We import seasonal decorations and sell them to retail chains. The chains reopen prices every spring, so the figure must be cheap from the first run and leave room for savings later. We need a standing animated clown for Halloween that holds out a tray of wrapped sweets in a hallway or shop. A clap, a touch or a knock starts it: music plays, the eyes light up and the mouth talks for up to 20 seconds. Then it waits, mouth shut.

Buyers carry it home in a carton, put it up themselves and store it for the next year. Many like to adjust the arms by hand. Children will reach into the tray and poke at the mouth. It stays indoors.

| Need | Target or limit |
|---|---|
| Volume | 20,000 a year |
| Ex-works cost | €12 at most |
| Standing height | 800 to 1,050 mm |
| Floor space, over everything | 350 x 350 mm at most |
| Mass with cells | 1.2 kg at most |
| Sweets carried | 200 g |
| Stability, tray full or empty | stands on an 8° slope, facing any way |
| Longest rigid piece in the carton | 600 mm |
| Putting up | without tools, cells excepted |
| Arms | can be reset by hand by 10° |
| Mouth movement at the teeth | 12 mm or more, at least 2 strokes a second |
| Closing force anywhere in the mouth | 3 N at most |
| Supply | three AA cells (IEC LR6, up to 14.5 mm across, 49.2 to 50.5 mm long), 4.5 V |
| Shows from one set of cells | 300 |
| Cell compartment | opens only with a tool |
| Protection | IP20 |

# The design

## What can tip it, bend it or stall it

I size the frame for a child's hand on the front of the tray. The tray's middle is 130 mm ahead of the spine and its front rim 231 mm. I estimate 0.99 kg with cells, centred 20 mm ahead of the spine and 435 mm up. With 200 g of sweets the centre moves to 38 mm ahead and 452 mm up.

The base touches the floor 170 mm ahead of the legs. A push of 1.19 x 9.81 x (170 - 38) / (231 - 170) = 25 N on the rim therefore tips the full figure. With the arms reset 10° forward the centre lies 8 mm and the rim 33 mm further out, so 1.19 x 9.81 x (170 - 46) / (264 - 170) = 15 N is enough. With toes 50 mm shorter the same sums give 9 N and 6 N, too little where children reach into the tray. The arms start to yield at 11 N on the rim. Push, sweets and dead weight then put about 3.0 N m into the spine. A push on the tray's middle makes it 2.8 N m before the arms yield.

## A skeleton under cloth, split at the hip

A one-piece figure would be about 900 mm long in the carton. I split it at base and hip. The longest piece is then a 536 mm leg pole, and the upper body keeps its wiring whole. Cloth and shoes hide nearly all of the frame, so its paint and zinc need only keep off rust.

| Choice | Taken | Rejected, and why |
|---|---|---|
| Base | one bent 5.5 mm wire, about 0.15 kg | a 255 x 245 x 2 mm steel plate weighs 0.98 kg and brings the figure to 1.82 kg |
| Arms | soft 4 mm steel wire, bent by hand | moulded arms with friction joints need more tools, and the joints slacken |
| Head | one blown hollow body | two injection-moulded halves need two large tools and leave a seam to hide |
| Jaw gearing | two stages, 20 to 1 | one stage, 5 to 1, gives 0.59 x 5 = 3.0 mN m before losses; the jaw needs 4.5 or more |
| Speaker | 32 ohm | 8 ohm on 4.5 V draws 0.56 A at its peaks, against 0.14 A |

## Standing without ballast

The wire loops round each toe inside the shoe, wraps half round the leg socket and crosses 71 mm behind the legs. Full, the figure tips forward at arctan(132 / 452) = 16.3°. Empty, it tips backward at arctan(91 / 435) = 11.8° and sideways at about 11°, less what the sockets' play takes. Arms reset 10° forward carry about 0.32 kg some 30 mm further out, which leaves the full figure about 15°.

Spine and legs are 10 mm steel tube with a 0.4 mm wall. At the cross-screw hole the spine's section modulus is about 21 mm³, so 3.0 N m gives 143 MPa against a yield of 235 MPa. Each leg takes half the moment.

## Arms that bend for the owner, not for the sweets

The 25 N on the rim that tip the figure would put over 3 N m into each arm wire, so the arms bend first. A 4 mm wire yields at 6.28 mm³ x 235 MPa = 1.5 N m. A 3 mm wire would yield at 0.6 N m. As a push on the front rim that is (2 x 1.5 - 0.3) / 0.24 = 11 N for the thicker wire and only 4 N for the thinner. Both hands hold the tray, so the arms are reset together.

In each hand a peg on the tray and a push rivet, 50 mm apart, keep the tray from pitching.

## One motor for the mouth

Both rows of teeth are one moulding that swings down 20° about a hinge 52.5 mm behind them. The show uses up to 18°, so the upper edge drops 52.5 x sin 18° = 16 mm in the middle, and 13 mm at the corners, which lie nearer the hinge.

- **Needed:** the spring presses with 0.69 N on a 9.5 mm arm, or 6.5 mN m. The jaw weighs about 5 mN m, so 1.5 is left to keep the mouth shut without power. Open, the surplus is about 4.5. A stroke's inertia takes some 3 more: 4.5 to 7.5 mN m in all.
- **Given:** 0.59 mN m x 20 x 0.7 = 8.3 mN m rated, and 28 stalled.
- **Speed:** 3,115 / 20 = 156 rpm is far more than a jaw needs, so the motor is pulsed. Each way takes 0.18 s, or 2.8 strokes a second.
- **Pinch:** stalled and helped by the spring, the jaw's rear edge, 18 mm from the hinge, closes with 32.5 / 18 = 1.8 N, or (40 + 4.5) / 18 = 2.5 N if the gears lost nothing. A third stage, another 4 to 1, would break the 3 N limit.

The gears have module 0.5; compound gear and sector turn on greased 2 mm steel pins. At stall the sector sees 28 / 15 = 1.9 N. A rubber pad ends the shut travel, a gusset on the gearbox the open travel.

## Pieces and how they are made

At 20,000 a year a mould pays for itself on small shapes. The cost limit asks for few tools, so one shoe, one wrist cap and one leg pole each serve both sides.

| Pieces | Material | Process | What it asks of the shape |
|---|---|---|---|
| Base frame, hoops, arm wires | mild steel | wire bending | one diameter in each; no inner bend radius under the wire's thickness |
| Leg poles, spine, base sockets | mild steel | sawn tube, drilled | base sockets are drilled through after welding |
| Hip connector, shoulder block, wrist caps | PP | injection moulding | drafted seats; crush ribs grip poles and wrists |
| Neck plug, gearbox, control box, pole clamps, jaw | ABS | injection moulding | even walls, rounded roots |
| Tray | ABS, chrome plated | injection moulding | pegs lie in the parting |
| Shoes | HDPE | injection moulding | no sole, so the core draws out |
| Head, hands, nose | HDPE | blow moulding | only the outside is true |
| Pinion, sector lever; compound gear | PA6; acetal | injection moulding | gear bore opens both ways from its middle |
| Eye lenses | clear red PS | injection moulding | slides free the barbs |
| Limb sleeves | foam | extruded, cut | bore 3% under the rod |
| Battery contacts | spring steel | stamping | leaves bent past their seat |
| Control board | FR4 | etched, soldered | sockets on both sides |
| Costume | polyester cloth | cut and sewn | open down the back |

Blow moulding leaves the inside rough. The wrist caps therefore grip the hands from outside, and the neck is bored to 60 mm for its plug.

## Bought parts, leads and cells

I buy the RC140 toy motor, 29 mm speaker, red LEDs, microphone, vibration switch, slide switch, snap buttons, screws and plugs. The microphone hears claps; the vibration switch feels touches and knocks. How light a touch starts it is to be tested. The voice chip holds 40 s of sound, enough for a 20 s show.

The control box is clamped to the spine. Six thin leads for motor and eyes run up the spine under a cable tie and through an 11 x 5.5 mm slot in the neck plug. None crosses a leg joint or the moving jaw. The head's plugs are fitted from outside the closed box. The cells' plug is of another series and fits no other socket.

## Building it, putting it up, opening it again

1. Fit contacts, board and speaker, and close the control box. Close the gearbox over motor and gears.
2. Screw hip connector and shoulder block to the spine, with the box clamped between them. Fit the arms; the neck plug holds them down.
3. Clamp on the gearbox and wrap the costume round the frame.
4. Drop the leads through the neck, screw the head on at the nape, plug in, and snap in the jaw. Snap the hands and tray onto the wrists.

The owner pushes the legs into the base, slides the shoes down over them and lowers the upper body on. Snap buttons lock all four leg joints. Two machine screws in brass inserts hold the cell door, reached through the costume's open back.

## Check against the brief

| Target | Verdict |
|---|---|
| 20,000 a year | not shown; the processes suit it, but cycle and assembly times must be worked out |
| €12 | not costed, nor is the room for later savings; both must be priced before release; one powered axis, a toy motor, the blown head and shared left and right pieces serve it |
| Height | met, 910 mm |
| Floor space | met, 279 x 305 mm; about 338 mm deep with the arms reset 10° forward |
| Mass | 0.99 kg estimated; to be weighed |
| 200 g of sweets | met for strength, 0.3 N m on arms that yield at 3.0; the tray sinks an estimated 3.5 mm, to be tested |
| 8° slope | about 10° estimated, with the arms reset 10° forward too; to be tested |
| Longest rigid piece | met, 536 mm |
| No tools | met; thumbs work the buttons |
| Arms reset by 10° | to be tested |
| Mouth | met at the widest strokes, 16 mm in the middle and 13 mm at the corners, 2.8 strokes a second; half the show's strokes are smaller, down to 6 mm at the corners, and must widen if the buyer wants 12 mm from each |
| Closing force | met, 2.5 N even without gear losses |
| 4.5 V, three AA | met for width, 14.5 mm cradles 15 mm apart; the contacts are set for 50.3 mm cells, their reach to 49.2 mm is to be tested |
| 300 shows | 0.5 A for 20 s is 2.8 mAh; some 1,500 mAh gives about 540, less what waiting draws, which must be worked out; to be tested |
| Tool to open | met, two screws |
| IP20 | to be tested |

Children reach into the tray, so before release the full figure must stay up under a test push of 11 N on the front rim, with the arms reset forward too.

Weak spots that stay open:
- A push of about 25 N on the tray's front rim still tips the figure, and 15 N does with the arms reset forward. Ballast costs mass and money. The buyer must say what push to design for; if it is more, the toes must grow.
- Pressed at its middle, the tray bends both arms at about (2 x 1.5 - 0.3) / 0.14 = 19 N, since the figure doesn't tip there first. On the front rim 11 N does so too, and about 10 N with the arms reset forward. The owner can bend them back. A round wire folds at 1.7 times its yield moment, or about 20 N on the rim, and that brings the spine to its yield as well, so its 0.4 mm wall must grow before release.
- The figure must be held while its arms are bent, and soft wire tires if it is bent often; how many resets it lasts must be tested.
- The jaw motor has only a tenth in hand at the fully open end (8.3 against 7.5 mN m). A stiff gear train would show there first. The strokes must then slow to 0.25 s each way, still 2 a second, which needs only 4.5 + 1.6 = 6.1 mN m.

design.py (build123d, millimetres) builds the pieces and their assembly, and ends with product, the parts list, where each made piece names the folder of its shop programs. Its other words: bodies: what moves as one, the first standing still; joins: how the copies of a body hold; joints: a tree, each at 0 in the pose drawn; holds_by: the pair that keeps a setting, or hand, or load; stops: copies that meet at the end of a range; couples: gears, screws, belts and cables; springs: their two ends; cables: drawn only; order: each copy with the way it comes from, and how far; show: about six seconds of the product at work; carries: the load of its use; yearly: how many are made in a year; spec: the ratings, loads, sizes and flows of such a product; drives: what moves each axis; tools: tool points with their payload. Part 1 of 3:

FILE: design.py
"""Standing with a candy tray: lit eyes, talking jaw, three AA cells."""

import math
from bisect import bisect
from functools import cache
from itertools import accumulate

from build123d import *


# ---------------------------------------------------------------- skeleton
# The spine stands on the origin; left and right are as seen from the front.
SIDES = (-1, 1)
LEG_X = 56
BODY_Y = 10  # middle of the costume, behind the spine
JAW_AXIS = (0, -22, 785)
JAW_OPEN = 20
SHOULDER = (123, BODY_Y, 733)
ELBOW = (112, BODY_Y, 574)
FOREARM_DROOP = 8

# ---------------------------------------------------------------- head
# Sizes from front to back, here and in the costume
HEAD_WALL = 1
NECK_D, NECK_Z = 62, 720
NECK_BORE, NECK_BORE_L = NECK_D - 2 * HEAD_WALL, 16  # the neck is blown about 2 thick, and is bored to take its plug
HEAD_ROWS = [  # z, half width, front, back, widest line, fullness in front and behind
    (NECK_Z, NECK_D / 2, -NECK_D / 2, NECK_D / 2, 0, 2, 2),
    (725, NECK_D / 2, -NECK_D / 2, NECK_D / 2, 0, 2, 2),
    (730, NECK_D / 2, -43, 31, 0, 2, 2),
    (735, 32, -54, 31, -2, 2.2, 2),
    (742, 35, -62, 31, -6, 2.5, 2),
    (750, 38, -68, 31, -9, 2.8, 2),
    (758, 42, -72, 31, -11, 3, 2),
    (766, 45, -73, 31, -12, 3, 2),
    (777, 49, -74, 31, -12, 2.7, 2),
    (790, 51, -75, 32, -12, 2.6, 2),
    (805, 52, -72, 35, -12, 2.6, 2.1),
    (822, 52, -69, 38, -12, 2.7, 2.2),
    (842, 51, -70, 40, -12, 2.6, 2.2),
    (862, 49, -68, 39, -12, 2.5, 2.2),
    (879, 45, -62, 35, -12, 2.4, 2.2),
    (891, 38, -52, 27, -12, 2.3, 2.1),
    (899, 25, -38, 14, -12, 2.1, 2),
    (902, 5, -17, -7, -12, 2, 2),
]
FACE_RELIEF = [  # x, z, half width, half height, height; each on both sides
    (0, 820, 7, 13, 3.5),  # bridge of the nose
    (27, 838, 15, 6, 2),  # rim over the eye
    (40, 799, 10, 7, 5),  # cheekbone
    (14, 790, 20, 4, 1.5),  # upper lip
    (40, 789, 7, 3, -2),  # crease at the corner of the mouth
    (45, 776, 6, 9, -2),  # hollow of the cheek
    (0, 846, 5, 12, -1),  # furrow between the brows
]
BROW = (28, 836, 17, 30, 3.5, 1.6)  # arch: middle x, foot z, half span, rise, half width, height
EAR = (816, 19, 7.5, 10)  # z, half height, half depth, height
EYE_X, EYE_Z, EYE_SEAT_Y = 27, 820, -57
LENS_D, LENS_H, LENS_WALL = 22, 8, 1.5
LENS_STEM_D, LENS_STEM_L, LENS_BORE_TOP, LED_D = 8, 6, 6, 5
LENS_BARB, LENS_BARB_W, LENS_BARB_PLAY = 0.6, 3, 0.2
NOSE_D, NOSE_Z, NOSE_SEAT_Y = 27, 806, -76
NOSE_FOOT_D, NOSE_STEM_D, NOSE_STEM_L, NOSE_BARB, NOSE_WALL = 15, 13, 7, 0.5, 1
SEAT_BLEND = 7
HAIR_ROWS = [  # z, z of the line on the scalp that it follows, first and last angle from the side (+ backward), thickness
    (806, 806, -26, -18, 2.5),
    (818, 818, -34, -12, 8),
    (832, 832, -38, -2, 13),
    (846, 846, -39, 44, 15),
    (862, 862, -39, 62, 15),
    (879, 879, -39, 60, 16),
    (890, 890, -38, 52, 20),
    (898, 894, -35, 42, 20),
    (905, 897, -30, 26, 15),
    (910, 899, -16, 4, 6),
]
HAIR_LOCKS = 8
HAIR_ROOT_ZS, HAIR_ROOT_D, HAIR_KNOT = (846, 862), 4, (5.2, 3)  # knotted ends, pushed through the scalp
JAW_W, JAW_H, JAW_CHIN_R, JAW_CORNER_R = 66, 42, 28, 2.5
JAW_BACK_Y, JAW_WALL = -40, 1.4
JAW_BALL_R = 52.5  # its front is a ball about the hinge, so that it slips into the chin
TEETH, TOOTH_W, TOOTH_RISE, TOOTH_ROOT, LIP_W = 8, 8, 1.3, 0.15, 2  # in each row
BITE_ANGLE, BITE_R = 30, 3.5  # the groove between the rows, from the hinge downward
MOUTH_GAP, MOUTH_BACK_Y = 1.5, -48  # the window for the jaw

# ---------------------------------------------------------------- costume
CLOTH = 0.3
NECKLINE_Z, NECKLINE_TILT = 749, 45  # the plane of the ruff's seam, where it crosses the spine
COLLAR_BACK = 800  # the same for the cut across the nape
HEM_POINT = (-22, 408)  # y and z of the tunic's lowest points
HEM_PLEATS = (72, 28, 525, 430)  # pitch, flare, z where they begin and where they are full
TUNIC_SIDE = 117
TUNIC_ROWS = [  # z, half width, front, back, fullness, depth of the folds
    (395, 115, -47, 58, 3.4, 3),
    (445, 115, -44, 58, 3.4, 5),
    (490, 112, -39, 57, 3.2, 6),
    (522, 100, -34, 56, 3, 6),
    (552, 85, -30, 55, 3, 6),
    (595, 84, -33, 55, 3, 9),
    (635, 87, -35, 55, 3, 9),
    (665, 94, -36, 55, 3, 8),
    (695, 104, -36, 53, 2.8, 4),
    (715, 116, -36, 50, 2.3, 0),
    (728, 124, -30, 47, 2, 0),
    (739, 119, -23, 44, 1.8, 0),
    (746, 100, -19, 42, 1.8, 0),
    (755, 66, -18, 40, 2, 0),
    (764, 47, -18, 38, 2, 0),
    (795, 44, -18, 38, 2, 0),
]
TUNIC_FOLDS = 15
BACK_TAB, BACK_TAB_ZS = (30, 1.5, 16), (576, 640)  # hook-and-loop tabs across the open back
ARMHOLE_TOP, ARMHOLE_LEAN = (103, 745), 10  # x and z of the seam on the shoulder
SLEEVE_ROWS = [  # y and z in front of the arm, y and z behind it, inner and outer x, depth of the folds
    (6, 752, 14, 752, 111, 119, 0),
    (-5, 748, 25, 748, 98, 128, 0),
    (-14, 738, 34, 738, 88, 134, 0.5),
    (-19, 715, 39, 715, 82, 138, 3),
    (-20, 670, 40, 670, 80, 139, 5),
    (-21, 630, 42, 622, 87, 139, 6),
    (-23, 611, 42, 578, 86, 138, 6),
    (-28, 601, 27, 549, 86, 138, 6),
    (-35, 595, -4, 540, 86, 138, 6),
    (-43, 591, -33, 539, 87, 137, 5),
    (-51, 587, -49, 543, 90, 134, 3),
    (-56, 584, -56, 546, 93, 131, 0),
    (-62, 583, -62, 547, 94, 130, 0),
]
SLEEVE_FOLDS = 7
CUFF_Y, CUFF_Z, CUFF_L = -56, 565, 19
CUFF_ROWS = [(-4, 18, 0), (0, 19, 0), (9, 23, 3), (19, 27, 6), (23, 28, 7)]  # along, radius, depth of the flutes
CUFF_FLUTES = 10
TROUSER_TOP_Y, TROUSER_SEAM_Y = (-20, 40), (-30.5, 54)  # round the waist hoop, and where they meet the tunic
TROUSER_ROWS = [  # z, outer x, front, back, depth of the folds, drift of the inner seam to the right
    (30, 106, -46, 54, 9, 8),
    (130, 110, -45, 54, 10, 14),
    (230, 109, -42, 53, 11, 14),
    (330, 112, -41, 52, 10, 7),
    (385, 110, -38, 50, 8, 3),
    (430, 104, -32, 46, 5, 0),
    (488, 98, *TROUSER_TOP_Y, 0, 0),
    (506, 97, *TROUSER_TOP_Y, 0, 0),
    (528, 90, *TROUSER_SEAM_Y, 0, 0),
    (550, 84, *TROUSER_SEAM_Y, 0, 0),
]
TROUSER_FOLDS = 9
TROUSER_HEM_Z, TROUSER_HEM_SLANT = 108, 40  # at the pole
TROUSER_TOP = (48, 532)  # x and z of the flaps that are sewn to the tunic
RUFF_UPPER = [  # half width, front, back, height over the seam, wave; from the neck outward
    (38, -47, 51, 0, 0),
    (53, -53, 63, 9, 1),
    (76, -61, 83, 20, 4),
    (100, -70, 98, 28, 7),
    (118, -78, 109, 31, 10),
]
RUFF_RIM = (119, -79, 110, 30, 10)
RUFF_LOWER = [(90, -53, 61, 0, 0), (97, -62, 81, 13, 4), (106, -71, 97, 23, 7.5), (118, -78, 109, 29, 10)]
RUFF_PLEATS, RUFF_RINGS = 11, 16
BRAID_AT, BRAID_W, BRAID_T = 103, 4, 0.7  # on the ruff's half width
BRAID_ZIGZAGS, BRAID_SWING = 54, 1.7
POMPOM_D, POMPOM_AT, POMPOM_BACK = 44, (0, -53, 642), 17.7  # it is pressed flat on the cloth

# ---------------------------------------------------------------- shoes, hands and tray
SHOE_WALL, SHOE_SPLAY, SHOE_LIFT = 0.9, 17, 0.5  # the wall, and the rim's height over the floor
# The toes are long enough for the base wire in them to keep the figure up when a child presses on the tray's rim
SHOE_ROWS = [  # z, half width, toe, heel, widest line, fullness of the heel
    (0, 44, -180.5, 60, -118.5, 2.4),
    (11, 43.5, -180, 59, -118.5, 2.4),
    (23, 42.5, -177.5, 57, -117.5, 2.4),
    (35, 41, -170.5, 54, -112.5, 2.4),
    (47, 38, -155.5, 49, -102.5, 2.4),
    (56, 34.5, -112, 45, -60, 2.4),
    (64, 31.5, -66, 41, -22, 2.2),
    (79, 29.5, -38, 37, -4, 2),
    (105, 28, -31, 33, 0, 2),
    (145, 26.5, -28.5, 30.5, 0, 2),
]
SHOE_GUSSET, SHOE_NOTCH_Y = (25, -147.5, 42), 40  # inner edge, place and top of the gussets; where the heel clears the base wire
HAND_WALL = 1.2
WRIST_AT, WRIST_D = 60, 26  # from the elbow
WRIST_HOLE, WRIST_HOLE_AT = 5, 6.5  # one on each side for the barbs of the wrist cap
PALM_ROWS = [  # from the wrist, middle height, half height, half thickness, fullness
    (0, 0, WRIST_D / 2, WRIST_D / 2, 2),
    (14, 0, WRIST_D / 2, WRIST_D / 2, 2),
    (28, -3, 17, 12.5, 2.1),
    (42, -9, 26, 12, 2.4),
    (56, -13, 28, 11, 2.8),
    (66, -13, 28, 9.5, 3),
    (72, -13, 25, 6.5, 3),
    (74, -13, 21, 2.5, 3),
]
FINGERS = [(6, 5.8, 92), (-7, 6, 99), (-23.5, 5.5, 113), (-35, 4.6, 98)]  # height, radius, tip from the wrist
THUMB_ROWS = [(0, 46, 9), (12, 49, 12), (20, 51, 9), (27, 56, 8.5), (33, 60, 7.5), (37, 62, 4.5), (38.5, 62.5, 1.8)]  # height, from the wrist, radius
HAND_CURL = [(0, 0), (16, 0), (55, 5), (75, 3), (90, -6), (105, -18.5), (125, -38)]  # from the wrist, outward
THUMB_LEAN = [(-60, 0), (14, 0), (26, -11), (40, -27), (60, -45)]  # height, outward
TRAY_D, TRAY_DEPTH, TRAY_WALL = 204, 16, 1
TRAY_RIM_W, TRAY_RIM_DROP, TRAY_FLOOR_D = 14, 5, 146
TRAY_RIVET_AT, TRAY_BOSS_D = 106, 5.6  # from the wrist, on the third finger
TRAY_PEG_AT, TRAY_PEG_D, TRAY_PEG_IN = 56, 4, 4  # from the wrist; a peg on the rim reaches so far into each palm, and keeps the tray from pitching
RIVET_D, RIVET_HEAD, RIVET_BARB, RIVET_GRIP = 3, (5.5, 1.2), (4, 3), 6.7  # its barb bears on the finger's curved wall
TRAY_AT, TRAY_RIM_Z = 144, -18  # from the elbow, and the rim's lower edge under the forearm

# ---------------------------------------------------------------- mouldings and fastenings
WALL, RIB, DRAFT = 1.6, 1.2, 1
SHUT_OFF = 4  # the lean of faces along which the mould's halves shut on each other
CORNER_R, ROOT_R = WALL / 2, 0.5  # inside corners between walls, and the roots of bosses and ribs
PRESS, PLAY = 0.08, 0.2  # on the diameter
WIRE_PLAY = 0.1  # in its seat: push caps hold the waist hoop, the neck plug the shoulder hoop and the arms
LAND, SEAT_DRAFT = 2.5, 0.8  # the straight part of a moulded seat, and the draft of the rest
CRUSH_PLAY, CRUSH_W, CRUSH_RIBS = 0.4, 1.2, (45, 135, 225, 315)  # a pole's seat is this much too wide, and ribs at these angles take up the play
SCREW_D, SCREW_PILOT, SCREW_CLEAR, SCREW_BOSS = 2.2, 1.8, 2.4, 5
SCREW_HEAD_D, SCREW_HEAD_H = 4.2, 1.83
SCREW_SHORT, SCREW_MEDIUM, SCREW_WRIST, SCREW_LONG = 6.5, 9.5, 13, 19

# ---------------------------------------------------------------- frame
BASE_WIRE, BASE_BEND_R, BASE_HEEL = 5.5, 12, (60, 71)
BASE_TOE, BASE_TOE_R = [(-31, -138.5), (-20, -175.5), (20, -175.5), (33, -127.5)], 20  # inside the shoe: outward and backward from the pole
BASE_LOOP_L = 12  # the legs of the half loop that is welded round each socket
POLE_D, POLE_WALL = 10, 0.4
SOCKET_D, SOCKET_WALL, SOCKET_L, SOCKET_LEAD = 12, 0.9, 35, 0.5
SOCKET_STOCK_WALL = 1  # as it is welded; the bore is drilled to size afterwards
POLE_FOOT_Z, BUTTON_Z, BUTTON_D, BUTTON_HOLE = 1, 14, 4, 4.2
BUTTON_STRIP, BUTTON_L, BUTTON_PROUD = (4, 0.4), 26, 1.6  # proud of the base socket
PLATE = 2  # of hip connector, shoulder block and neck plug
SLEEVE_D, WIRE_SLEEVE_D, ARM_SLEEVE_D, WIRE_SEAT = 14, 6.4, 7.8, 16  # moulded sleeves round poles and wires
CROSS_RIB, CROSS_HEAD, CROSS_END = 4.4, -7.5, 12.5  # the rib that a cross screw runs through
HIP_Z, HIP_H, HIP_SCREW_Z = 509, 30, 526
FUNNEL_D, FUNNEL_L, FUNNEL_ANGLE = 16, 6, 30  # it finds the leg pole, and presses its button in
THUMB_FLAT_Y, THUMB_FLAT_Z = 6.4, 7  # a flat on each leg sleeve, over which the button stands 1.3 proud
TRUSS_W, TRUSS_H, TRUSS_RIB = 18, 19, 1.3  # crossed ribs between the hip's sleeves carry the tray's moment to the legs
SPINE_FOOT, SPINE_TOP = HIP_Z + PLATE, 757
LEG_L = HIP_Z + HIP_H - PLATE - POLE_FOOT_Z
HIP_BUTTON_Z = LEG_L + 2 * POLE_FOOT_Z - BUTTON_Z  # both ends of a leg pole are alike
BLOCK_Z, BLOCK_H, BLOCK_SCREW_Z = 704, 22, 690
BLOCK_X, BLOCK_Y = 34, (-16, 26)
FORK_X, FORK_L, FORK_H = 31, 18, 9  # the forks that keep the arms from swinging round
HOOP_WIRE, HOOP_ENDS, HOOP_BEND_R, WIRE_BEND_R = 2, (11, 20), 20, 4.5
WAIST_HOOP_X, WAIST_HOOP_Z, WAIST_SEAT = 88, 504, 10
PUSH_CAP = (10.6, 3, 2)  # diameter, height, and the length of wire in it
SHOULDER_HOOP = [(HOOP_ENDS[0], 49.7), (62, 45.7), (137.3, BODY_Y), (60, -31.2)]
ARM_WIRE, ARM_ROOT_X, ARM_RISE_X, ARM_BEND_R = 4, 20, 36, 6
PLUG_Z, PLUG_TOP, PLUG_RIB_L, PLUG_SLEEVE = 712, 734, 6, 10
NECK_SCREW_ZS = (724, 730)  # at the nape, in the opening of the tunic
PLUG_GAP, PLUG_PAD, PLUG_PADS, RIM_GAP = 0.5, 0.25, (90, 210, 330), 0.15  # round the plug, with pads at these angles, and under the rims of head and wrists
FLANGE_Z = NECK_Z - RIM_GAP
PLUG_SCREWS = [(-17, -9), (17, -9), (0, 20)]
CABLE_SLOT_AT, CABLE_SLOT = (9.5, 12), (11, 5.5)  # the head's three plugs pass through, one by one
TIE_W, TIE_T, TIE_HEAD, TIE_Z, TIE_ANGLE = 2.5, 1, 4, 675.5, 10
CAP_DEPTH, CAP_POCKET = 12, (-4, 20)  # the pocket for the arm wire's hook, from the wrist's end
CAP_BARB, CAP_RAMP = 0.7, 25  # how far each barb reaches into the wrist, and the angle of its lead-in
WRIST_SCREW_AT = CAP_POCKET[1] - ARM_WIRE - SCREW_CLEAR / 2
LEG_FOAM = (20, 140, 250)  # diameter, length, z
ARM_FOAM_D, UPPER_FOAM, FORE_FOAM = 20, (85, 16), (34, 16)  # length, and distance from the elbow
FOAM_GRIP = 0.97  # bore over rod

# ---------------------------------------------------------------- jaw drive
# In the gearbox's own axes x points back, y up and z to the right, from the jaw's axis.
MODULE, PINION_TEETH, WHEEL_TEETH, SECTOR_TEETH = 0.5, 12, 48, 60
SHIFT, BACKLASH, SECTOR_SPAN = 0.3, 0.04, range(9, 18)  # backlash of each gear; the sector's teeth, counted from +x
RATIO = WHEEL_TEETH * SECTOR_TEETH / PINION_TEETH ** 2
IDLER_Y = MODULE * (SECTOR_TEETH + PINION_TEETH) / 2
MOTOR_Y = IDLER_Y + MODULE * (WHEEL_TEETH + PINION_TEETH) / 2
MOTOR_D, MOTOR_L, MOTOR_FACE_Z = 21, 25, -6.5  # RC140
MOTOR_STEP, MOTOR_EDGE, MOTOR_NOSE, MOTOR_TAIL = (18.4, 3.3), 0.5, (6.15, 1.7), (6, 2)
MOTOR_SHAFT, MOTOR_SHAFT_OUT, MOTOR_SHAFT_L, MOTOR_FLAT = 2, 10, 38, 0.5
MOTOR_HOLES, MOTOR_HOLE_D, MOTOR_TAGS, MOTOR_TAG = 11, 2, 15, (2, 0.3, 3)
MOTOR_RIBS, MOTOR_GRIP = (-25, 90, 205), 0.03  # the ribs of each half pinch one end of the can
MOTOR_RATED, MOTOR_STALLED, MOTOR_RPM, EFFICIENCY = 0.00059, 0.002, 3115, 0.7  # N m, at 3 V
PIN_D, PIN_PLAY, PIN_SEAT, END_PLAY, PINION_PRESS = 2, 0.15, 0.05, 0.2, 0.04
IDLER_PIN, IDLER_PIN_Z, JAW_PIN = 24, -17.4, 14
PINION_Z, WHEEL_Z, SMALL_WHEEL_Z, IDLER_HUB_D = (-15, -10.5), (-14, -11.5), (-2.5, 2.5), 7.9
LEVER_T, LEVER_HUB_D, LEVER_HUB_L, LEVER_W = 3, 6, 8, 6
TONGUE, TONGUE_Y, TONGUE_SEAT, TONGUE_PLAY, TONGUE_FLANGE = (6, 7), -15.5, 10.5, 0.1, 1.7
TONGUE_WINDOWS, TONGUE_POST, TONGUE_R, PRONG_L = 2, 1.5, 0.8, 11.5
JAW_BARB, JAW_BARB_AT, JAW_CATCH, JAW_SOCKET_WALL = 0.5, 7, 3.6, 1.2  # from the jaw's rim; the catch is a square window
SPRING_D, SPRING_WIRE, SPRING_COILS, SPRING_FREE, SPRING_L = 6.4, 0.4, 14, 20, 12
SPRING_Y, SPRING_TAB, SPRING_CUP = -9.5, (2.5, 4.6, 3), 1.6  # its line; length, root and tip of the lever's tab; depth of the cup that holds its other end
STOP_YS, PAD, PAD_R = (-36, -44), (5, 5, 1), 0.5  # where the open jaw's rim meets the gusset; the pad for the shut jaw
BARREL_R, BARREL_DEPTH, SKIRT_DEPTH = 15, {-1: 19, 1: 20.4}, 8
SPINE_X, SPINE_END = -JAW_AXIS[1], SPINE_TOP - JAW_AXIS[2]
RIM_X, CHIN_Y = JAW_BACK_Y - JAW_AXIS[1], TONGUE_Y + TONGUE[1] / 2 + PAD[2]
SKIRT = [(-14.5, 17), (-14.5, CHIN_Y), (-5, CHIN_Y), (-5, SPINE_END), (28.8, SPINE_END), (28.8, -20), (12, 12)]
COLUMN_L, COLUMN_SCREW_Y, COLUMN_SLIT = 20, -38, 0.6
EARS, EAR_H = [((0, 51.6), 90), ((24.3, -3), 29)], {-1: 8, 1: 2.5}

# ---------------------------------------------------------------- control box
# In the box's own axes y points up and z back, from the middle of its seam.
BOX_W, BOX_L, BOX_R, BOX_WALL, CASE_H, LID_H = 62, 128, 6, 1.2, 20, 10
BOX_Y, BOX_Z = 18, 610
BOX_EDGE_R, BOX_CORNER_R = 2, BOX_WALL / 2  # outside, round both floors; inside, at bay, bosses and saddles
BOX_SCREWS, BOX_JOINT_Z, WELL_D = [(x, y) for x in (-23.5, 23.5) for y in (-56, 56)], 8, 5.4
SADDLES, CLAMP_SCREWS, CLAMP_GAP = (-45, 45), 18, 1
CLAMP_L, CLAMP_W, CLAMP_WALL, CLAMP_EAR = 25, 7, 2, 2.4
CELL_D, CELL_L, CELL_PITCH = 14.3, 50.3, 15  # IEC LR6
BAY_W, BAY_L, BAY_Y, BAY_FLOOR, CELL_Z = 46, 57, 21, 3, 12.3
DOOR_W, DOOR_L, DOOR_SCREWS = 50, 75, 66
DOOR_THREAD, DOOR_CLEAR, DOOR_SCREW_L, INSERT_L = 2.5, 2.7, 6, 4
INSERT_D = DOOR_THREAD + 1  # the heat-set insert's standard hole; its knurls, which melt into the wall, aren't drawn
CONTACT_T, CONTACT_R, CONTACT_LEAF_W, CONTACT_HOLE = 0.3, 1.2, 4.5, 2
CONTACT_LEAN, CONTACT_FLAP, CONTACT_FLAP_L, CONTACT_FREE = 8, 40, 4, 8
CONTACT_ROOT_Y, CONTACT_PEG_Y, CONTACT_FOOT, END_CONTACT_PEGS, CONTACT_MARGIN = 1, 4, 7, 7, 3
STUD_D, STUD_HEAD = 1.85, (3.4, 0.8)
BOARD_W, BOARD_L, BOARD_T, BOARD_R, BOARD_Y, BOARD_Z, BOARD_SCREWS = 50, 34, 1.6, 2, -34, 9.5, 41
SWITCH_AT, SWITCH_BODY, SWITCH_KNOB, SWITCH_TRAVEL = (0, -12), (8.6, 4.4, 4.7), (2, 2, 6.5), 2
MIC_AT, MIC = (-15, -11), (6, 2.7)
SHAKER_AT, SHAKER = (16, -11.5), (4.5, 11)
PH, XH = (2, (3.9, 4.5, 6), 8), (2.5, (4.9, 5.75, 7), 9.8)  # JST series: pitch; the socket's length beyond its end poles, its width and height; height with the plug
SOCKETS = {  # x, y, series, poles; the cells' plug is of a series of its own, and fits no other socket
    "cells": (-17, 12, XH, 2), "speaker": (17, 12, PH, 2), "right eye": (-8.2, 12, PH, 2), "left eye": (8.2, 12, PH, 2), "motor": (0, 12, PH, 3)}
INNER_SOCKETS, PLUG_WINDOW = ("cells", "speaker"), (27, 8)  # these lie under the board; the head's three are plugged from outside, through the window
SPEAKER_D, SPEAKER_H, SPEAKER_Y, GRILLE_HOLE = 29, 5, 20, 2.4
SPEAKER_SEAT = SPEAKER_D + PLAY + 2 * BOX_CORNER_R  # its rounded root centres the speaker, and the gap above takes the glue
LEAD_D, LEAD_PITCH = 1, 1.3


# ================================================================ plain features
def cuboid(x, y, z):
    """A block between two values on each axis."""
    (x0, x1), (y0, y1), (z0, z1) = sorted(x), sorted(y), sorted(z)
    return Solid.make_box(x1 - x0, y1 - y0, z1 - z0, Plane((x0, y0, z0)))


def rod(a, b, d, draft=0):
    """A round from a, where it has the diameter d, to b."""
    way = Vector(b) - Vector(a)
    plane = Plane(a, z_dir=way)
    if draft:
        return Solid.make_cone(d / 2, d / 2 - way.length * math.tan(math.radians(draft)), way.length, plane)
    return Solid.make_cylinder(d / 2, way.length, plane)


def pegs(places, d, z0, z1, draft=0):
    """Rounds along z that have the diameter d at z0."""
    return [rod((x, y, z0), (x, y, z1), d, draft) for x, y in places]


def seats(places, d, mouth, end, land=LAND, lead=0.4):
    """Moulded bores along z: a lead-in, a drafted length, and a straight land of diameter d at the far end."""
    way = math.copysign(1, end - mouth)
    wide = d / 2 + 0.03 + (abs(end - mouth) - land - lead) * math.tan(math.radians(SEAT_DRAFT))
    bore = turned([(0, mouth), (wide + lead, mouth), (wide, mouth + way * lead), (d / 2 + 0.03, end - way * (land + 0.1)), (d / 2, end - way * land), (d / 2, end), (0, end)])
    return [bore.translate((x, y, 0)) for x, y in places]


def pole_seats(places, mouth, end, d=POLE_D):
    """Seats whose crush ribs centre a pole, whatever its tolerance."""
    way, r, lean = math.copysign(1, end - mouth), (d - PRESS / 2) / 2, math.tan(math.radians(DRAFT / 2))
    with BuildPart(mode=Mode.PRIVATE) as ridge:
        with BuildSketch(Plane.XZ):
            Polygon((r + 1, mouth + way / 2), (r + (abs(end - mouth) - 2.5) * lean, mouth + way * 2.5), (r - lean, end + way), (r + 1, end + way), align=None)
        extrude(amount=1, both=True)
        add(rib((r - 1, 0), (r + 2, 0), CRUSH_W, end + way, mouth), mode=Mode.INTERSECT)
    narrow = (d + CRUSH_PLAY) / 2
    wide = narrow + abs(end - mouth) * math.tan(math.radians(SEAT_DRAFT))
    bore = turned([(0, mouth), (wide + 0.4, mouth), (wide, mouth + way * 0.4), (narrow, end), (0, end)]) - [ridge.part.rotate(Axis.Z, a) for a in CRUSH_RIBS]
    return [bore.translate((x, y, 0)) for x, y in places]


def pilots(places, mouth, end):
    """Cored holes for tapping screws."""
    return pegs(places, SCREW_PILOT, mouth, end, DRAFT / 2)


def lead_ins(places, d, z, way, size=0.4):
    """Cones at the mouths of holes that run from z along way (1 or -1)."""
    return [rod((x, y, z), (x, y, z + way * 1.5 * size), d + 2 * size, 45) for x, y in places]


def drawn(face, z0, z1, draft=DRAFT):
    """A flat outline drawn along z from z0, narrowing toward z1."""
    face = face if face.normal_at().Z > 0 else -face
    solid = Solid.extrude_taper(face, (0, 0, abs(z1 - z0)), draft) if draft else Solid.extrude(face, (0, 0, abs(z1 - z0)))
    return (solid if z1 > z0 else solid.mirror(Plane.XY)).translate((0, 0, z0))


def edges_at(shape, z):
    """The edges that lie in a level."""
    return ShapeList(e for e in shape.edges() if all(abs((e @ t).Z - z) < 0.001 for t in (0, 0.5, 1)))


def roots(shape, z):
    """The edges round all that stands on a floor."""
    floor = max((f for f in shape.faces().filter_by(Axis.Z) if abs(f.center().Z - z) < 0.001), key=lambda f: f.area)
    return [edge for wire in floor.inner_wires() for edge in wire.edges()]


def tub(face, z0, z1, r, draft=DRAFT):
    """A drawn body whose far end is rounded all along its edge."""
    body = drawn(face, z0, z1, draft)
    return body.fillet(r, edges_at(body, z1))


def outline(x, y, r=0):
    """A rectangle between two values on each axis."""
    with BuildSketch(mode=Mode.PRIVATE) as sketch:
        with Locations((sum(x) / 2, sum(y) / 2)):
            if r:
                RectangleRounded(abs(x[1] - x[0]), abs(y[1] - y[0]), r)
            else:
                Rectangle(abs(x[1] - x[0]), abs(y[1] - y[0]))
    return sketch.face()


def rib(a, b, t, z0, z1):
    """A rib from a to b that is t thick at its root z0."""
    way = Vector(b) - Vector(a)
    blade = drawn(outline((0, way.length), (-t / 2, t / 2)), z0, z1, DRAFT / 2)
    return blade.rotate(Axis.Z, math.degrees(math.atan2(way.Y, way.X))).translate(Vector(a))


def span(size, middle=0):
    return middle - size / 2, middle + size / 2


def band(points, radii, t):
    """A strip of thickness t to the right of a line whose corners have these radii."""
    points = [Vector(p) for p in points]
    ways = [(b - a).normalized() for a, b in zip(points, points[1:])]
    rights = [Vector(w.Y, -w.X) for w in ways]
    mitres = [rights[0], *((a + b) / (1 + a.dot(b)) for a, b in zip(rights, rights[1:])), rights[-1]]
    far = [p + m * t for p, m in zip(points, mitres)]
    far_radii = [r + math.copysign(t, a.cross(b).Z) for r, a, b in zip(radii, ways, ways[1:])]
    return Face(Wire([*rounded_line(points, radii), Edge.make_line(points[-1], far[-1]),
                      *rounded_line(far[::-1], far_radii[::-1]), Edge.make_line(far[0], points[0])]))


def rounded_line(points, radii):
    """Straights and arcs through corner points."""
    points, edges = [Vector(p) for p in points], []
    here = points[0]
    for before, corner, after, r in zip(points, points[1:], points[2:], radii):
        come, go = (corner - before).normalized(), (after - corner).normalized()
        cut = r * math.tan(math.radians(come.get_angle(go)) / 2)
        if (corner - come * cut - here).length > 0.001:
            edges.append(Edge.make_line(here, corner - come * cut))
        edges.append(Edge.make_tangent_arc(corner - come * cut, come, corner + go * cut))
        here = corner + go * cut
    return [*edges, Edge.make_line(here, points[-1])]


def bent_wire(points, radii, d):
    path = Wire(rounded_line(points, radii))
    with BuildPart() as wire:
        with BuildSketch(Plane(points[0], z_dir=Vector(points[1]) - Vector(points[0]))):
            Circle(d / 2)
        sweep(path=path)
    return wire.part


def both_sides(points, radii):
    """A wire's corners and radii from its right half, which ends short of the middle."""
    return [*points, *((-x, y, z) for x, y, z in points[::-1])], [*radii, *radii[::-1]]


def make_tube(d, wall, length, holes=()):
    """Along z; holes are (z, direction, diameter, through both walls)."""
    with BuildPart() as tube:
        with BuildSketch():
            Circle(d / 2)
            Circle(d / 2 - wall, mode=Mode.SUBTRACT)
        extrude(amount=length)
        for z, way, size, through in holes:
            add(rod(Vector(0, 0, z) - Vector(way) * d * through, Vector(0, 0, z) + Vector(way) * d, size), mode=Mode.SUBTRACT)
    return tube.part


def turned(points):
    """A body of revolution about z from (radius, z) corners."""
    with BuildPart(mode=Mode.PRIVATE) as body:
        with BuildSketch(Plane.XZ):
            Polygon(*points, align=None)
        revolve(axis=Axis.Z)
    return body.part


# ================================================================ sculpted bodies
def hermite(rows, knots):
    """A curve through the rows that never overshoots them, as a function of the knots' measure."""
    steps = [b - a for a, b in zip(knots, knots[1:])]
    rates = [[(v - u) / h for u, v in zip(a, b)] for a, b, h in zip(rows, rows[1:], steps)]
    slopes = [rates[0], *([2 * p * q / (p + q) if p * q > 0 else 0 for p, q in zip(a, b)] for a, b in zip(rates, rates[1:])), rates[-1]]

    def row(s):
        k = min(max(bisect(knots, s) - 1, 0), len(steps) - 1)
        t, h = (s - knots[k]) / steps[k], steps[k]
        return [(1 + 2 * t) * (1 - t) ** 2 * a + t * (1 - t) ** 2 * h * p + t * t * (3 - 2 * t) * b + t * t * (t - 1) * h * q
                for a, b, p, q in zip(rows[k], rows[k + 1], slopes[k], slopes[k + 1])]

    return row


def row_at(rows, value):
    """The row whose first size has this value."""
    return hermite(rows, [r[0] for r in rows])(value)


def eased(rows, count, sizes=4, power=0.7):
    """So many rows in place of the given ones, closer where those are close."""
    knots = [0, *accumulate(math.dist(a[:sizes], b[:sizes]) ** power for a, b in zip(rows, rows[1:]))]
    curve = hermite(rows, knots)
    return [curve(knots[-1] * k / (count - 1)) for k in range(count)]


def oval_point(angle, half, front, back, mid, n_front=2, n_back=2):
    """On an oval from y = front to back that is widest at y = mid; fullness 2 is an ellipse."""
    c, s = math.cos(angle), math.sin(angle)
    n, depth = (n_front, mid - front) if s < 0 else (n_back, back - mid)
    r = (abs(c) ** n + abs(s) ** n) ** (-1 / n)
    return half * r * c, mid + depth * r * s


def oval(count, *sizes):
    """Points round an oval, counter-clockwise from behind its +x side."""
    return [oval_point(math.tau * (k / count + 1 / 8), *sizes) for k in range(count)]


def moved(rings, by, shut=(False, False)):
    """Rings moved outward by a distance, or by by(ring, point). End rings stay flat: open ones in their plane."""
    count, out = len(rings[0]), []
    for j, ring in enumerate(rings):
        before, after = rings[max(j - 1, 0)], rings[min(j + 1, len(rings) - 1)]
        normals = [(ring[(i + 1) % count] - ring[i - 1]).cross(after[i] - before[i]).normalized() for i in range(count)]
        shifts = [n * (by(j, i) if callable(by) else by) for i, n in enumerate(normals)]
        if j in (0, len(rings) - 1):
            axis = (ring[count // 3] - ring[0]).cross(ring[2 * count // 3] - ring[0]).normalized()
            lift = (by if j else -by) if shut[j > 0] else 0
            shifts = [s + axis * (lift - s.dot(axis)) for s in shifts]
        out.append([p + s for p, s in zip(ring, shifts)])
    return out


def draped(rings, depths, count, sway):
    """Folds sunk into a cloth: about count of them round it, wandering by sway(point)."""
    def sunk(j, i):
        u, s = math.tau * i / len(rings[0]), sway(rings[j][i])
        wave = 0.62 * math.sin(count * u + 1.6 * math.sin(3 * u + 1) + s) + 0.38 * math.sin((count // 2 + 1) * u - 1.3 * s + 2)
        return -depths[j] * (0.5 + 0.5 * wave) ** 1.4

    return moved(rings, sunk)


def closed_spline(ring):
    """Four splines through a ring's points. A trace of a corner between them keeps a loft from twisting."""
    n, twice = len(ring) // 4, ring + ring
    way = lambda k: (8 * (twice[k + 1] - twice[k - 1]) - twice[k + 2] + twice[k - 2]) / 12
    return Wire([Edge.make_spline(twice[k:k + n + 1], [way(k), way(k + n) + (twice[k + n] - twice[k]) / 1e5], parameters=list(range(n + 1)), scale=False)
                 for k in range(0, 4 * n, n)])


def lofted(rings):
    return Solid.make_loft([closed_spline(ring) for ring in rings])


def layered(*layers):
    """The faces of lofts that run on from each other."""
    return [face for rings in layers for face in lofted(rings).faces().filter_by(GeomType.PLANE, reverse=True)]


def shelled(outer, inner):
    """The wall between two bodies, open where they end in one plane."""
    faces = list(outer.faces()) + list(inner.faces())
    for end in outer.faces().filter_by(GeomType.PLANE):
        for mouth in inner.faces().filter_by(GeomType.PLANE):
            apart = mouth.center() - end.center()
            if apart.length < 2 and abs(apart.dot(end.normal_at())) < 0.01:
                faces = [f for f in faces if f not in (end, mouth)] + [Face(end.outer_wire(), [mouth.outer_wire()])]
    return Solid(Shell(faces))


def cloth(pad, shut=(False, False)):
    """The cloth that lies on a pad's rings."""
    return shelled(lofted(moved(pad, CLOTH, shut)), lofted(pad))


def local(plane, rings):
    return [[plane.to_local_coords(p) for p in ring] for ring in rings]


def bell(d):
    return math.exp(-d * d)


def fade(t):
    """From 1 at t = 0 smoothly to 0 at t = 1."""
    t = min(max(t, 0), 1)
    return 1 - t * t * (3 - 2 * t)


def mirrored(rings):
    return [[Vector(-p.X, p.Y, p.Z) for p in ring[:1] + ring[:0:-1]] for ring in rings]


# ---------------------------------------------------------------- head
def head_point(row, angle):
    z, half, front, back, mid, *fullness = row
    x, y = oval_point(angle, half, front, back, mid, *fullness)
    if y < mid:
        rise = sum(h * bell((x - s * cx) / w) * bell((z - cz) / t) for cx, cz, w, t, h in FACE_RELIEF for s in SIDES)
        cx, foot, span, arch, width, height = BROW
        u, v = (abs(x) - cx) / span, max(z - foot, 0) / arch
        reach = math.hypot(u, v) or 1e-6
        rise += height * bell((1 - 1 / reach) * math.hypot(u * span, v * arch) / width) * fade((foot + 10 - z) / 10) * fade((0.5 - reach) / 0.3)
        forward = fade((y - mid + 25) / 25)
        y -= rise * forward
        for cx, cz, d, seat in ((EYE_X, EYE_Z, LENS_D, EYE_SEAT_Y), (0, NOSE_Z, NOSE_FOOT_D, NOSE_SEAT_Y)):
            y += (seat - y) * fade((math.hypot(abs(x) - cx, z - cz) - d / 2 - 1) / SEAT_BLEND) * forward
    ear_z, ear_half, ear_depth, ear_h = EAR
    x += math.copysign(ear_h, x) * bell((y - mid) / ear_depth) * bell(((z - ear_z) / ear_half) ** 2)
    return Vector(x, y, z)


@cache
def head_rings():
    return [[head_point(row, math.tau * (k / 120 + 1 / 8)) for k in range(120)] for row in eased(HEAD_ROWS, 90, 3, 0.9)]


def hair_rings():
    """The right tuft: outside fluted into locks, inside along the scalp."""
    skull, rings = eased(HEAD_ROWS, 200, 2, 1), []
    for z, scalp_z, first, last, thick in eased(HAIR_ROWS, 22, 1, 0.6):
        row, outer, scalp = row_at(skull, scalp_z), [], []
        for s in (0.5 - 0.2 * math.cos(math.pi * k / 42) + 0.3 * (k / 21 - 1) for k in range(43)):
            angle = math.radians(first + (last - first) * s)
            foot = head_point(row, angle)
            lock = math.cos(math.tau * HAIR_LOCKS * s + 0.9 * math.sin(z / 17 + 9 * s)) + 0.6 * math.sin(17 * s + z / 25)
            crown = abs(math.sin(math.pi * s)) ** 0.55 * (0.9 + 0.08 * lock * (last - first) / 100)
            scalp.append(Vector(foot.X, foot.Y, z))
            outer.append(scalp[-1] + Vector(math.cos(angle), math.sin(angle)) * thick * crown)
        rings.append(outer + scalp[-2:0:-1])
    return rings


# ---------------------------------------------------------------- pads of the costume, each in the plane of its seams
NECKLINE = Plane((0, 0, NECKLINE_Z), x_dir=(1, 0, 0), z_dir=Vector(0, 0, 1).rotate(Axis.X, NECKLINE_TILT))
CUFF_PLANES = {s: Plane((s * ELBOW[0], CUFF_Y, CUFF_Z), x_dir=(1, 0, 0), z_dir=(0, -1, 0)) for s in SIDES}
ARMHOLES = {s: Plane((s * ARMHOLE_TOP[0], 0, ARMHOLE_TOP[1]), x_dir=(0, 1, 0), z_dir=Vector(s, 0, 0).rotate(Axis.Y, s * ARMHOLE_LEAN)) for s in SIDES}
TROUSER_HEMS = {s: Plane((s * LEG_X, 0, TROUSER_HEM_Z), x_dir=(0, 1, 0), z_dir=Vector(0, 0, 1).rotate(Axis.Y, TROUSER_HEM_SLANT)) for s in SIDES}


@cache
def tunic_pad():
    rows = eased(TUNIC_ROWS, 56, 2)
    rings = [[Vector(x, y, z) for x, y in oval(112, half, front, back, BODY_Y, n, n)] for z, half, front, back, n, _ in rows]
    # on the chest the folds run out toward the shoulders; under the arms, the pompom and the back's tabs they end
    sway = lambda p: 0.9 * math.sin(p.Z / 55) + math.tanh(p.X / 25) * math.tanh((p.Y - BODY_Y) / 10) * 7 * fade((760 - p.Z) / 170)
    hung = draped(rings, [r[5] for r in rows], TUNIC_FOLDS, sway)
    smooth = lambda p: max(fade((80 - abs(p.X)) / 26) * fade((560 - p.Z) / 50), fade(((p - Vector(POMPOM_AT)).length - POMPOM_D / 2) / 24),
                           fade((abs(p.X) - BACK_TAB[0] / 2) / 16) * (p.Y > BODY_Y))
    pitch, flare, top, full = HEM_PLEATS
    pleat = lambda p: Vector(0, -flare * fade((p.Z - full) / (top - full)) * fade((p.Y + 32) / 36) * (0.5 + 0.5 * math.cos(math.tau * p.X / pitch)))
    return local(NECKLINE, [[q + (p - q) * smooth(p) + pleat(p) for p, q in zip(a, b)] for a, b in zip(rings, hung)])


@cache
def sleeve_pad():
    """The right sleeve's."""
    rows, rings = eased(SLEEVE_ROWS, 44, 6), []
    for y0, z0, y1, z1, inner, outer, _ in rows:
        middle, across = Vector(inner + outer, y0 + y1, z0 + z1) / 2, Vector(0, y0 - y1, z0 - z1) / 2
        rings.append([middle + Vector(u, 0) + across * v for u, v in oval(56, (outer - inner) / 2, -1, 1, 0, 2.2, 2.2)])
    hung = draped(rings, [r[6] for r in rows], SLEEVE_FOLDS, lambda p: (p.Z + p.Y) / 32 + 1)
    smooth = lambda p: fade((ARMHOLES[1].to_local_coords(p).Z - 4) / 18)
    return local(ARMHOLES[1], [[q + (p - q) * smooth(p) for p, q in zip(a, b)] for a, b in zip(rings, hung)])


@cache
def cuff_pad():
    fluted = lambda r, depth, a: r - depth * (0.5 + 0.5 * math.sin(CUFF_FLUTES * a + math.sin(3 * a)))
    return [[Vector(fluted(r, depth, a), 0, z).rotate(Axis.Z, math.degrees(a)) for a in (math.tau * k / 80 for k in range(80))]
            for z, r, depth in eased(CUFF_ROWS, 10, 1, 1)]


@cache
def trouser_pad(side):
    rows = eased(TROUSER_ROWS, 24, 1)
    rings = [[Vector(outer / 2 + CLOTH + x, y, z) for x, y in oval(72, outer / 2, front, back, (front + back) / 2, 2.3, 2.3)]
             for z, outer, front, back, *_ in rows]
    hung = draped(rings, [r[4] for r in rows], TROUSER_FOLDS, lambda p: 0.8 * math.sin(p.Z / 75 + side) + p.Z / 260 + 2 * side)
    rings = [[q + (p - q) * fade(p.X / 22) for p, q in zip(a, b)] for a, b in zip(rings, hung)]
    # where the legs meet, the right one laps in front of the left
    lapped = lambda p, drift: p + Vector(drift * (1 + p.Y / 40) * bell(p.X / 45), 0)
    return local(TROUSER_HEMS[side], [[lapped(p, r[5]) for p in ring] for r, ring in zip(rows, rings if side > 0 else mirrored(rings))])


def ruff_point(row, angle):
    half, front, back, z, wave = row
    x, y = oval_point(angle, half, front, back, 0, 2.1, 2.4)
    pleat = 0.7 * math.sin(RUFF_PLEATS * angle + 1.3 * math.sin(3 * angle + 0.5)) + 0.3 * math.sin((RUFF_PLEATS + 8) * angle + 1)
    return Vector(x, y, z + wave * pleat * (1 - 0.6 * bell(x / 45) * (y < 0)))  # the chin holds the front pleats down


def braid_rings():
    """The four edges of the zigzag braid, on the ruff's upper layer."""
    upper = eased(RUFF_UPPER, 60, 4, 1)
    count, edges = 6 * BRAID_ZIGZAGS, [[], [], [], []]
    for k in range(count):
        angle = math.tau * k / count
        middle = BRAID_AT + BRAID_SWING * math.sin(BRAID_ZIGZAGS * angle)
        for edge, (across, lift) in zip(edges, ((-1, -CLOTH / 2), (1, -CLOTH / 2), (1, BRAID_T), (-1, BRAID_T))):
            on = lambda dr=0, da=0: ruff_point(row_at(upper, middle + across * BRAID_W / 2 + dr), angle + da)
            edge.append(on() + (on(0.5) - on(-0.5)).cross(on(0, 0.005) - on(0, -0.005)).normalized() * (CLOTH + lift))
    return edges


@cache
def ruff_pad():
    rows = [*eased(RUFF_LOWER, RUFF_RINGS, 4, 1), RUFF_RIM, *eased(RUFF_UPPER, RUFF_RINGS, 4, 1)[::-1]]
    return [[ruff_point(row, math.tau * (k / 132 + 1 / 8)) for k in range(132)] for row in rows]


def ruff_faces(rings):
    """Lower layer, fold and upper layer."""
    return layered(rings[:RUFF_RINGS], rings[RUFF_RINGS - 1:RUFF_RINGS + 2], rings[RUFF_RINGS + 1:])


# ---------------------------------------------------------------- shoe and hand
@cache
def shoe_rings():
    return [[Vector(x, y, z) for x, y in oval(48, half, toe, heel, mid, 2.2, n)] for z, half, toe, heel, mid, n in eased(SHOE_ROWS, 36, 3)]


def hand_middle(along, z):
    """How far outward the middle of the hand's thickness lies."""
    return row_at(HAND_CURL, along)[1] + row_at(THUMB_LEAN, z)[1]


def hand_point(x, along, z):
    slope = math.hypot(1, hand_middle(along + 0.5, z) - hand_middle(along - 0.5, z), hand_middle(along, z + 0.5) - hand_middle(along, z - 0.5))
    return Vector(hand_middle(along, z) + x * slope, -along, z)


@cache
def hand_rings():
    """Palm, four fingers and thumb of the right hand; the wrist's end is the origin."""
    limbs = [[[hand_point(x, along, z + v) for x, v in oval(36, thick, -half, half, 0, n, n)] for along, z, half, thick, n in eased(PALM_ROWS, 22)]]
    for z, r, tip in FINGERS:
        rows = [(58, 0.7 * r), (66, r), (tip - 1.3 * r, r), (tip - 0.5 * r, 0.82 * r), (tip, 0.3 * r)]
        limbs.append([[hand_point(x, along, z + v) for x, v in oval(16, size, -size, size, 0)] for along, size in eased(rows, 18, 2)])
    limbs.append([[hand_point(x, along - v, z) for x, v in oval(20, min(0.8 * r, 7.5), -r, r, 0)] for z, along, r in eased(THUMB_ROWS, 18, 3)])
    return limbs


@cache
def hand_body(wall=0):
    palm, *digits = [lofted(moved(rings, -wall, (k > 0, True)) if wall else rings) for k, rings in enumerate(hand_rings())]
    return palm.fuse(*digits).solid()


# ================================================================ head
JAW_PLANE = Plane((0, JAW_BACK_Y, JAW_AXIS[2]), x_dir=(1, 0, 0), z_dir=(0, -1, 0))
FAR = (-999, 999)


def jaw_outline(grown=0):
    """The jaw as seen from the front, from the middle of its top edge."""
    with BuildSketch(mode=Mode.PRIVATE) as sketch:
        with Locations((0, grown)):
            Rectangle(JAW_W + 2 * grown, JAW_H + 2 * grown, align=(Align.CENTER, Align.MAX))
        fillet(sketch.vertices().group_by(Axis.Y)[0], JAW_CHIN_R + grown)
        fillet(sketch.vertices().group_by(Axis.Y)[-1], JAW_CORNER_R + grown)
    return sketch.face()


def hair_roots(side):
    """Where a tuft's bound ends enter the scalp."""
    return [Vector(side * half, mid, z) for z, half, _, _, mid, *_ in (row_at(HEAD_ROWS, z) for z in HAIR_ROOT_ZS)]


def head_holes():
    """Point on the skin, direction and diameter of each drilled hole."""
    return [*(((s * EYE_X, EYE_SEAT_Y, EYE_Z), (0, 1, 0), LENS_STEM_D) for s in SIDES),
            ((0, NOSE_SEAT_Y, NOSE_Z), (0, 1, 0), NOSE_STEM_D),
            *((tuple(at), (-s, 0, 0), HAIR_ROOT_D) for s in SIDES for at in hair_roots(s)),
            *(((0, NECK_D / 2, z), (0, -1, 0), SCREW_CLEAR) for z in NECK_SCREW_ZS)]


def make_head():
    with BuildPart() as head:
        add(shelled(lofted(head_rings()), lofted(moved(head_rings(), -HEAD_WALL, (False, True)))))
        mouth = drawn(jaw_outline(MOUTH_GAP), JAW_BACK_Y - MOUTH_BACK_Y, 60, 0).moved(JAW_PLANE.location)
        holes = [rod(Vector(at) - Vector(way) * 2, Vector(at) + Vector(way) * 4, d) for at, way, d in head_holes()]
        add([mouth, *holes], mode=Mode.SUBTRACT)
    return head.part


def jaw_ball(grown):
    with BuildPart() as ball:
        with Locations((0, 0, JAW_BACK_Y - JAW_AXIS[1])):
            Sphere(JAW_BALL_R + grown, rotation=(0, 90, 0))
    return ball.part


def jaw_room():
    """Its corners are rounded with half the wall."""
    room = (drawn(jaw_outline(-JAW_WALL), 0, 45) & jaw_ball(-JAW_WALL)).solid()
    return room.fillet(JAW_WALL / 2, room.faces().filter_by(GeomType.SPHERE).edges())


def tongue_outline(grown=0, r=TONGUE_R):
    return outline(span(TONGUE[0] + grown), span(TONGUE[1] + grown, TONGUE_Y), r)


def jaw_catch(reach=0):
    """The window for the tongue's barb; it runs on through the jaw's top, where a pin can press the barb out."""
    return cuboid(span(JAW_CATCH), (TONGUE_Y + TONGUE[1] / 2 - 0.5, reach), (JAW_BARB_AT, JAW_BARB_AT + JAW_CATCH))


def jaw_post():
    """The outside of the tongue's socket, and the web that meets the stop."""
    with BuildPart(mode=Mode.PRIVATE) as post:
        add(drawn(tongue_outline(TONGUE_PLAY + 2 * JAW_SOCKET_WALL + 0.8, JAW_SOCKET_WALL), 45, 0, DRAFT / 2))
        add(rib((0, TONGUE_Y), (0, -JAW_H), WALL, 35, 0))
        fillet(post.edges(Select.NEW).sort_by(SortBy.LENGTH)[-2:], ROOT_R)
    return post.part


def make_jaw():
    """Both rows of teeth; its socket snaps onto the sector lever's tongue."""
    hinge = Plane((0, 0, JAW_BACK_Y - JAW_AXIS[1]), x_dir=(1, 0, 0), z_dir=(0, -1, 0))
    on_ball = lambda k, rise: (x := TOOTH_W * (k - TEETH / 2), math.sqrt((JAW_BALL_R + rise) ** 2 - x * x))
    with BuildPart() as jaw:
        with BuildSketch(hinge):
            with BuildLine():
                for k in range(TEETH):
                    ThreePointArc(on_ball(k, TOOTH_ROOT), on_ball(k + 0.5, TOOTH_RISE), on_ball(k + 1, TOOTH_ROOT))
                first, last = on_ball(0, TOOTH_ROOT), on_ball(TEETH, TOOTH_ROOT)
                Polyline(last, (last[0], 0), (first[0], 0), first)
            make_face()
        revolve(axis=Axis(hinge.origin, hinge.x_dir), revolution_arc=90)
        with Locations(hinge.location * Rot(BITE_ANGLE, 0, 0)):
            Torus(JAW_BALL_R + BITE_R + TOOTH_ROOT / 2, BITE_R, mode=Mode.SUBTRACT)
        add(drawn(jaw_outline(-LIP_W), 0, 45, 0), mode=Mode.INTERSECT)
        add(drawn(jaw_outline(), 0, 45) & jaw_ball(0))
        add(jaw_room(), mode=Mode.SUBTRACT)
        add(jaw_post() & drawn(jaw_outline(-JAW_WALL / 2), 0, 45) & jaw_ball(-JAW_WALL / 2))
        fillet(jaw.edges(Select.NEW), ROOT_R)
        add(drawn(tongue_outline(TONGUE_PLAY), 0, 45, DRAFT / 2) & jaw_room(), mode=Mode.SUBTRACT)
        add(jaw_catch(), mode=Mode.SUBTRACT)
    return jaw.part


def lens_dome(inset):
    with BuildPart() as dome:
        with BuildSketch(Plane.XZ):
            with BuildLine():
                r, h = LENS_D / 2 - inset, LENS_H - inset
                RadiusArc((0, h), (r, 0), (r * r + h * h) / (2 * h))
                Polyline((r, 0), (0, 0), (0, h))
            make_face()
        revolve(axis=Axis.Z)
    return dome.part

def lens_bore():
    """For a 5 mm LED."""
    return seats([(0, 0)], LED_D + PLAY / 4, -LENS_STEM_L, LENS_BORE_TOP, 1, 0.2)[0]


def make_lens():
    """Its rim lies on the face, and two barbs on its stem snap in behind the head's wall."""
    stem, catch = (LENS_STEM_D - PLAY) / 2, -HEAD_WALL - LENS_BARB_PLAY
    with BuildPart() as lens:
        add(lens_dome(0))
        add(lens_dome(LENS_WALL), mode=Mode.SUBTRACT)
        add(turned([(0, -LENS_STEM_L), (stem - 0.4, -LENS_STEM_L), (stem, -LAND), (stem, 0), (stem + 0.1, LENS_H - LENS_WALL), (0, LENS_H - LENS_WALL)]))
        barb = LENS_STEM_D / 2 + LENS_BARB
        add(turned([(0, catch), (barb, catch), (barb, catch - 0.5), (stem - 0.5, 1 - LENS_STEM_L), (0, 1 - LENS_STEM_L)]) & cuboid(FAR, span(LENS_BARB_W), FAR))
        add(drawn(outline(span(2 * barb + 0.6), span(LENS_BARB_W + 0.6)), LENS_H, 0) & lens_dome(LENS_WALL / 2))
        add(lens_bore(), mode=Mode.SUBTRACT)
    return lens.part


def nose_body(wall=0):
    """A ball on a stem, whose bead snaps in behind the head's wall."""
    middle, r, bead = math.sqrt(NOSE_D ** 2 - NOSE_FOOT_D ** 2) / 2, NOSE_STEM_D / 2 - wall, -HEAD_WALL - 0.2 - 0.8 * wall
    with BuildPart() as body:
        with Locations((0, 0, middle)):
            Sphere(NOSE_D / 2 - wall)
        split(bisect_by=Plane.XY.offset(wall))
        add(turned([(0, middle), (r, middle), (r, bead), (r + NOSE_BARB, bead), (r + NOSE_BARB, bead - 0.4),
                    (r - 0.1, 2 - NOSE_STEM_L), (r - 0.1, -NOSE_STEM_L), (0, -NOSE_STEM_L)]))
    return body.part


def make_nose():
    with BuildPart() as nose:
        add(nose_body())
        add(nose_body(NOSE_WALL), mode=Mode.SUBTRACT)
    return nose.part


def make_hair(side):
    with BuildPart() as hair:
        add(lofted(hair_rings()))
        for at in hair_roots(1):
            inside = at - Vector(HEAD_WALL + 0.3, 0)
            add([rod(at + Vector(3, 0), inside, HAIR_ROOT_D), rod(inside, inside - Vector(HAIR_KNOT[1], 0), HAIR_KNOT[0], 20)])
        if side < 0:
            mirror(about=Plane.YZ, mode=Mode.REPLACE)
    return hair.part


@cache
def tunic_cloth():
    return cloth(tunic_pad())


def make_tunic(side):
    """One half, from the middle seam to the armhole; neckline and pointed hem are cut on the bias."""
    point, nape = NECKLINE.to_local_coords(Vector(0, *HEM_POINT)), NECKLINE.to_local_coords(Vector(0, 0, COLLAR_BACK))
    with BuildPart() as tunic:
        add(tunic_cloth())
        add(cuboid((0, side * TUNIC_SIDE), (point.Y, nape.Y), (point.Z, 0)), mode=Mode.INTERSECT)
    return tunic.part


@cache
def make_sleeve(side):
    with BuildPart() as sleeve:
        if side < 0:
            mirror(make_sleeve(1), about=Plane.XZ)
        else:
            add(cloth(sleeve_pad(), (True, False)))
            add(cuboid((CUFF_Y, FAR[1]), FAR, (0, FAR[1])), mode=Mode.INTERSECT)
    return sleeve.part


def make_cuff():
    with BuildPart() as cuff:
        add(cloth(cuff_pad()))
        add(cuboid(FAR, FAR, (0, CUFF_L)), mode=Mode.INTERSECT)
    return cuff.part


def make_trouser_leg(side):
    top = TROUSER_HEMS[side].to_local_coords(Vector(side * TROUSER_TOP[0], 0, TROUSER_TOP[1]))
    with BuildPart() as leg:
        add(cloth(trouser_pad(side)))
        add(cuboid(FAR, (FAR[0], top.Y), (0, top.Z)), mode=Mode.INTERSECT)
    return leg.part


def make_ruff():
    """A gathered strip, folded double, so that its rim is the fold."""
    pad, skin = ruff_pad(), moved(ruff_pad(), CLOTH)
    seams = [Face(closed_spline(outer), [closed_spline(inner)]) for outer, inner in ((skin[0], pad[0]), (pad[-1], skin[-1]))]
    with BuildPart() as ruff:
        add(Solid(Shell(ruff_faces(pad) + ruff_faces(skin) + seams)))
    return ruff.part


def make_braid():
    edges = [closed_spline(ring).edges() for ring in braid_rings()]
    with BuildPart() as braid:
        add(Solid(Shell([Face.make_surface_from_curves(a, b) for near, far in zip(edges, edges[1:] + edges[:1]) for a, b in zip(near, far)])))
    return braid.part


def make_back_tab():
    """Hook tape and loop tape, pressed together; each is sewn to one edge of the tunic."""
    with BuildPart() as tab:
        add(cuboid(span(BACK_TAB[0]), (0, BACK_TAB[1]), span(BACK_TAB[2])))
    return tab.part


def make_pompom():
    tufted = lambda v: v * (POMPOM_D / 2 - 0.9 + 0.3 * sum(math.sin(13 * a + 4 * b) for a, b in ((v.X, v.Y), (v.Y, v.Z), (v.Z, v.X))))
    rings = [[Vector(math.sin(t), 0, -math.cos(t)).rotate(Axis.Z, 7.5 * k) for k in range(48)] for t in (0.1 + (math.pi - 0.2) * j / 23 for j in range(24))]
    with BuildPart() as pompom:
        add(lofted([[Vector(tufted(v).X, tufted(v).Y, v.Z * (POMPOM_D / 2 - 0.9)) for v in ring] for ring in rings]))
        add(cuboid(FAR, (POMPOM_BACK, FAR[1]), FAR), mode=Mode.SUBTRACT)
    return pompom.part


# ================================================================ shoes, hands and tray
def shoe_middle():
    """The body inside the middle of the shoe's wall."""
    return lofted(moved(shoe_rings(), -SHOE_WALL / 2))


def shoe_notch():
    return drawn(outline(span(2 * SHOE_ROWS[0][1]), (SHOE_NOTCH_Y, 2 * SHOE_NOTCH_Y)), 0, BASE_WIRE - SHOE_LIFT, 5)


def make_shoe():
    """A cover with no sole, one mould for both feet. Two gussets and the notch in its heel sit on the base wire."""
    x, y, top = SHOE_GUSSET
    with BuildPart() as shoe:
        add(shelled(lofted(shoe_rings()), lofted(moved(shoe_rings(), -SHOE_WALL))))
        add([rib((s * x, y), (s * 2 * x, y), SHOE_WALL + 0.5, top, BASE_WIRE - SHOE_LIFT) & shoe_middle() for s in SIDES])
        add(shoe_notch(), mode=Mode.SUBTRACT)
    return shoe.part


def tray_rivet():
    """Where the tray's rivet enters the right hand."""
    return hand_middle(TRAY_RIVET_AT, TRAY_RIM_Z), -TRAY_RIVET_AT


def tray_peg():
    """Where the tray's peg enters the right palm."""
    along, z, half, thick, n = row_at(PALM_ROWS, TRAY_PEG_AT)
    return hand_point(-thick * (1 - abs((TRAY_RIM_Z - z) / half) ** n) ** (1 / n), along, TRAY_RIM_Z)


def hand_holes():
    """Point on the right hand's skin, direction and diameter of each drilled hole."""
    wrist = [((s * WRIST_D / 2, -WRIST_HOLE_AT, 0), (-s, 0, 0), WRIST_HOLE) for s in SIDES]
    return [*wrist, ((*tray_rivet(), TRAY_RIM_Z), (0, 0, -1), RIVET_D), (tuple(tray_peg()), (1, 0, 0), TRAY_PEG_D)]
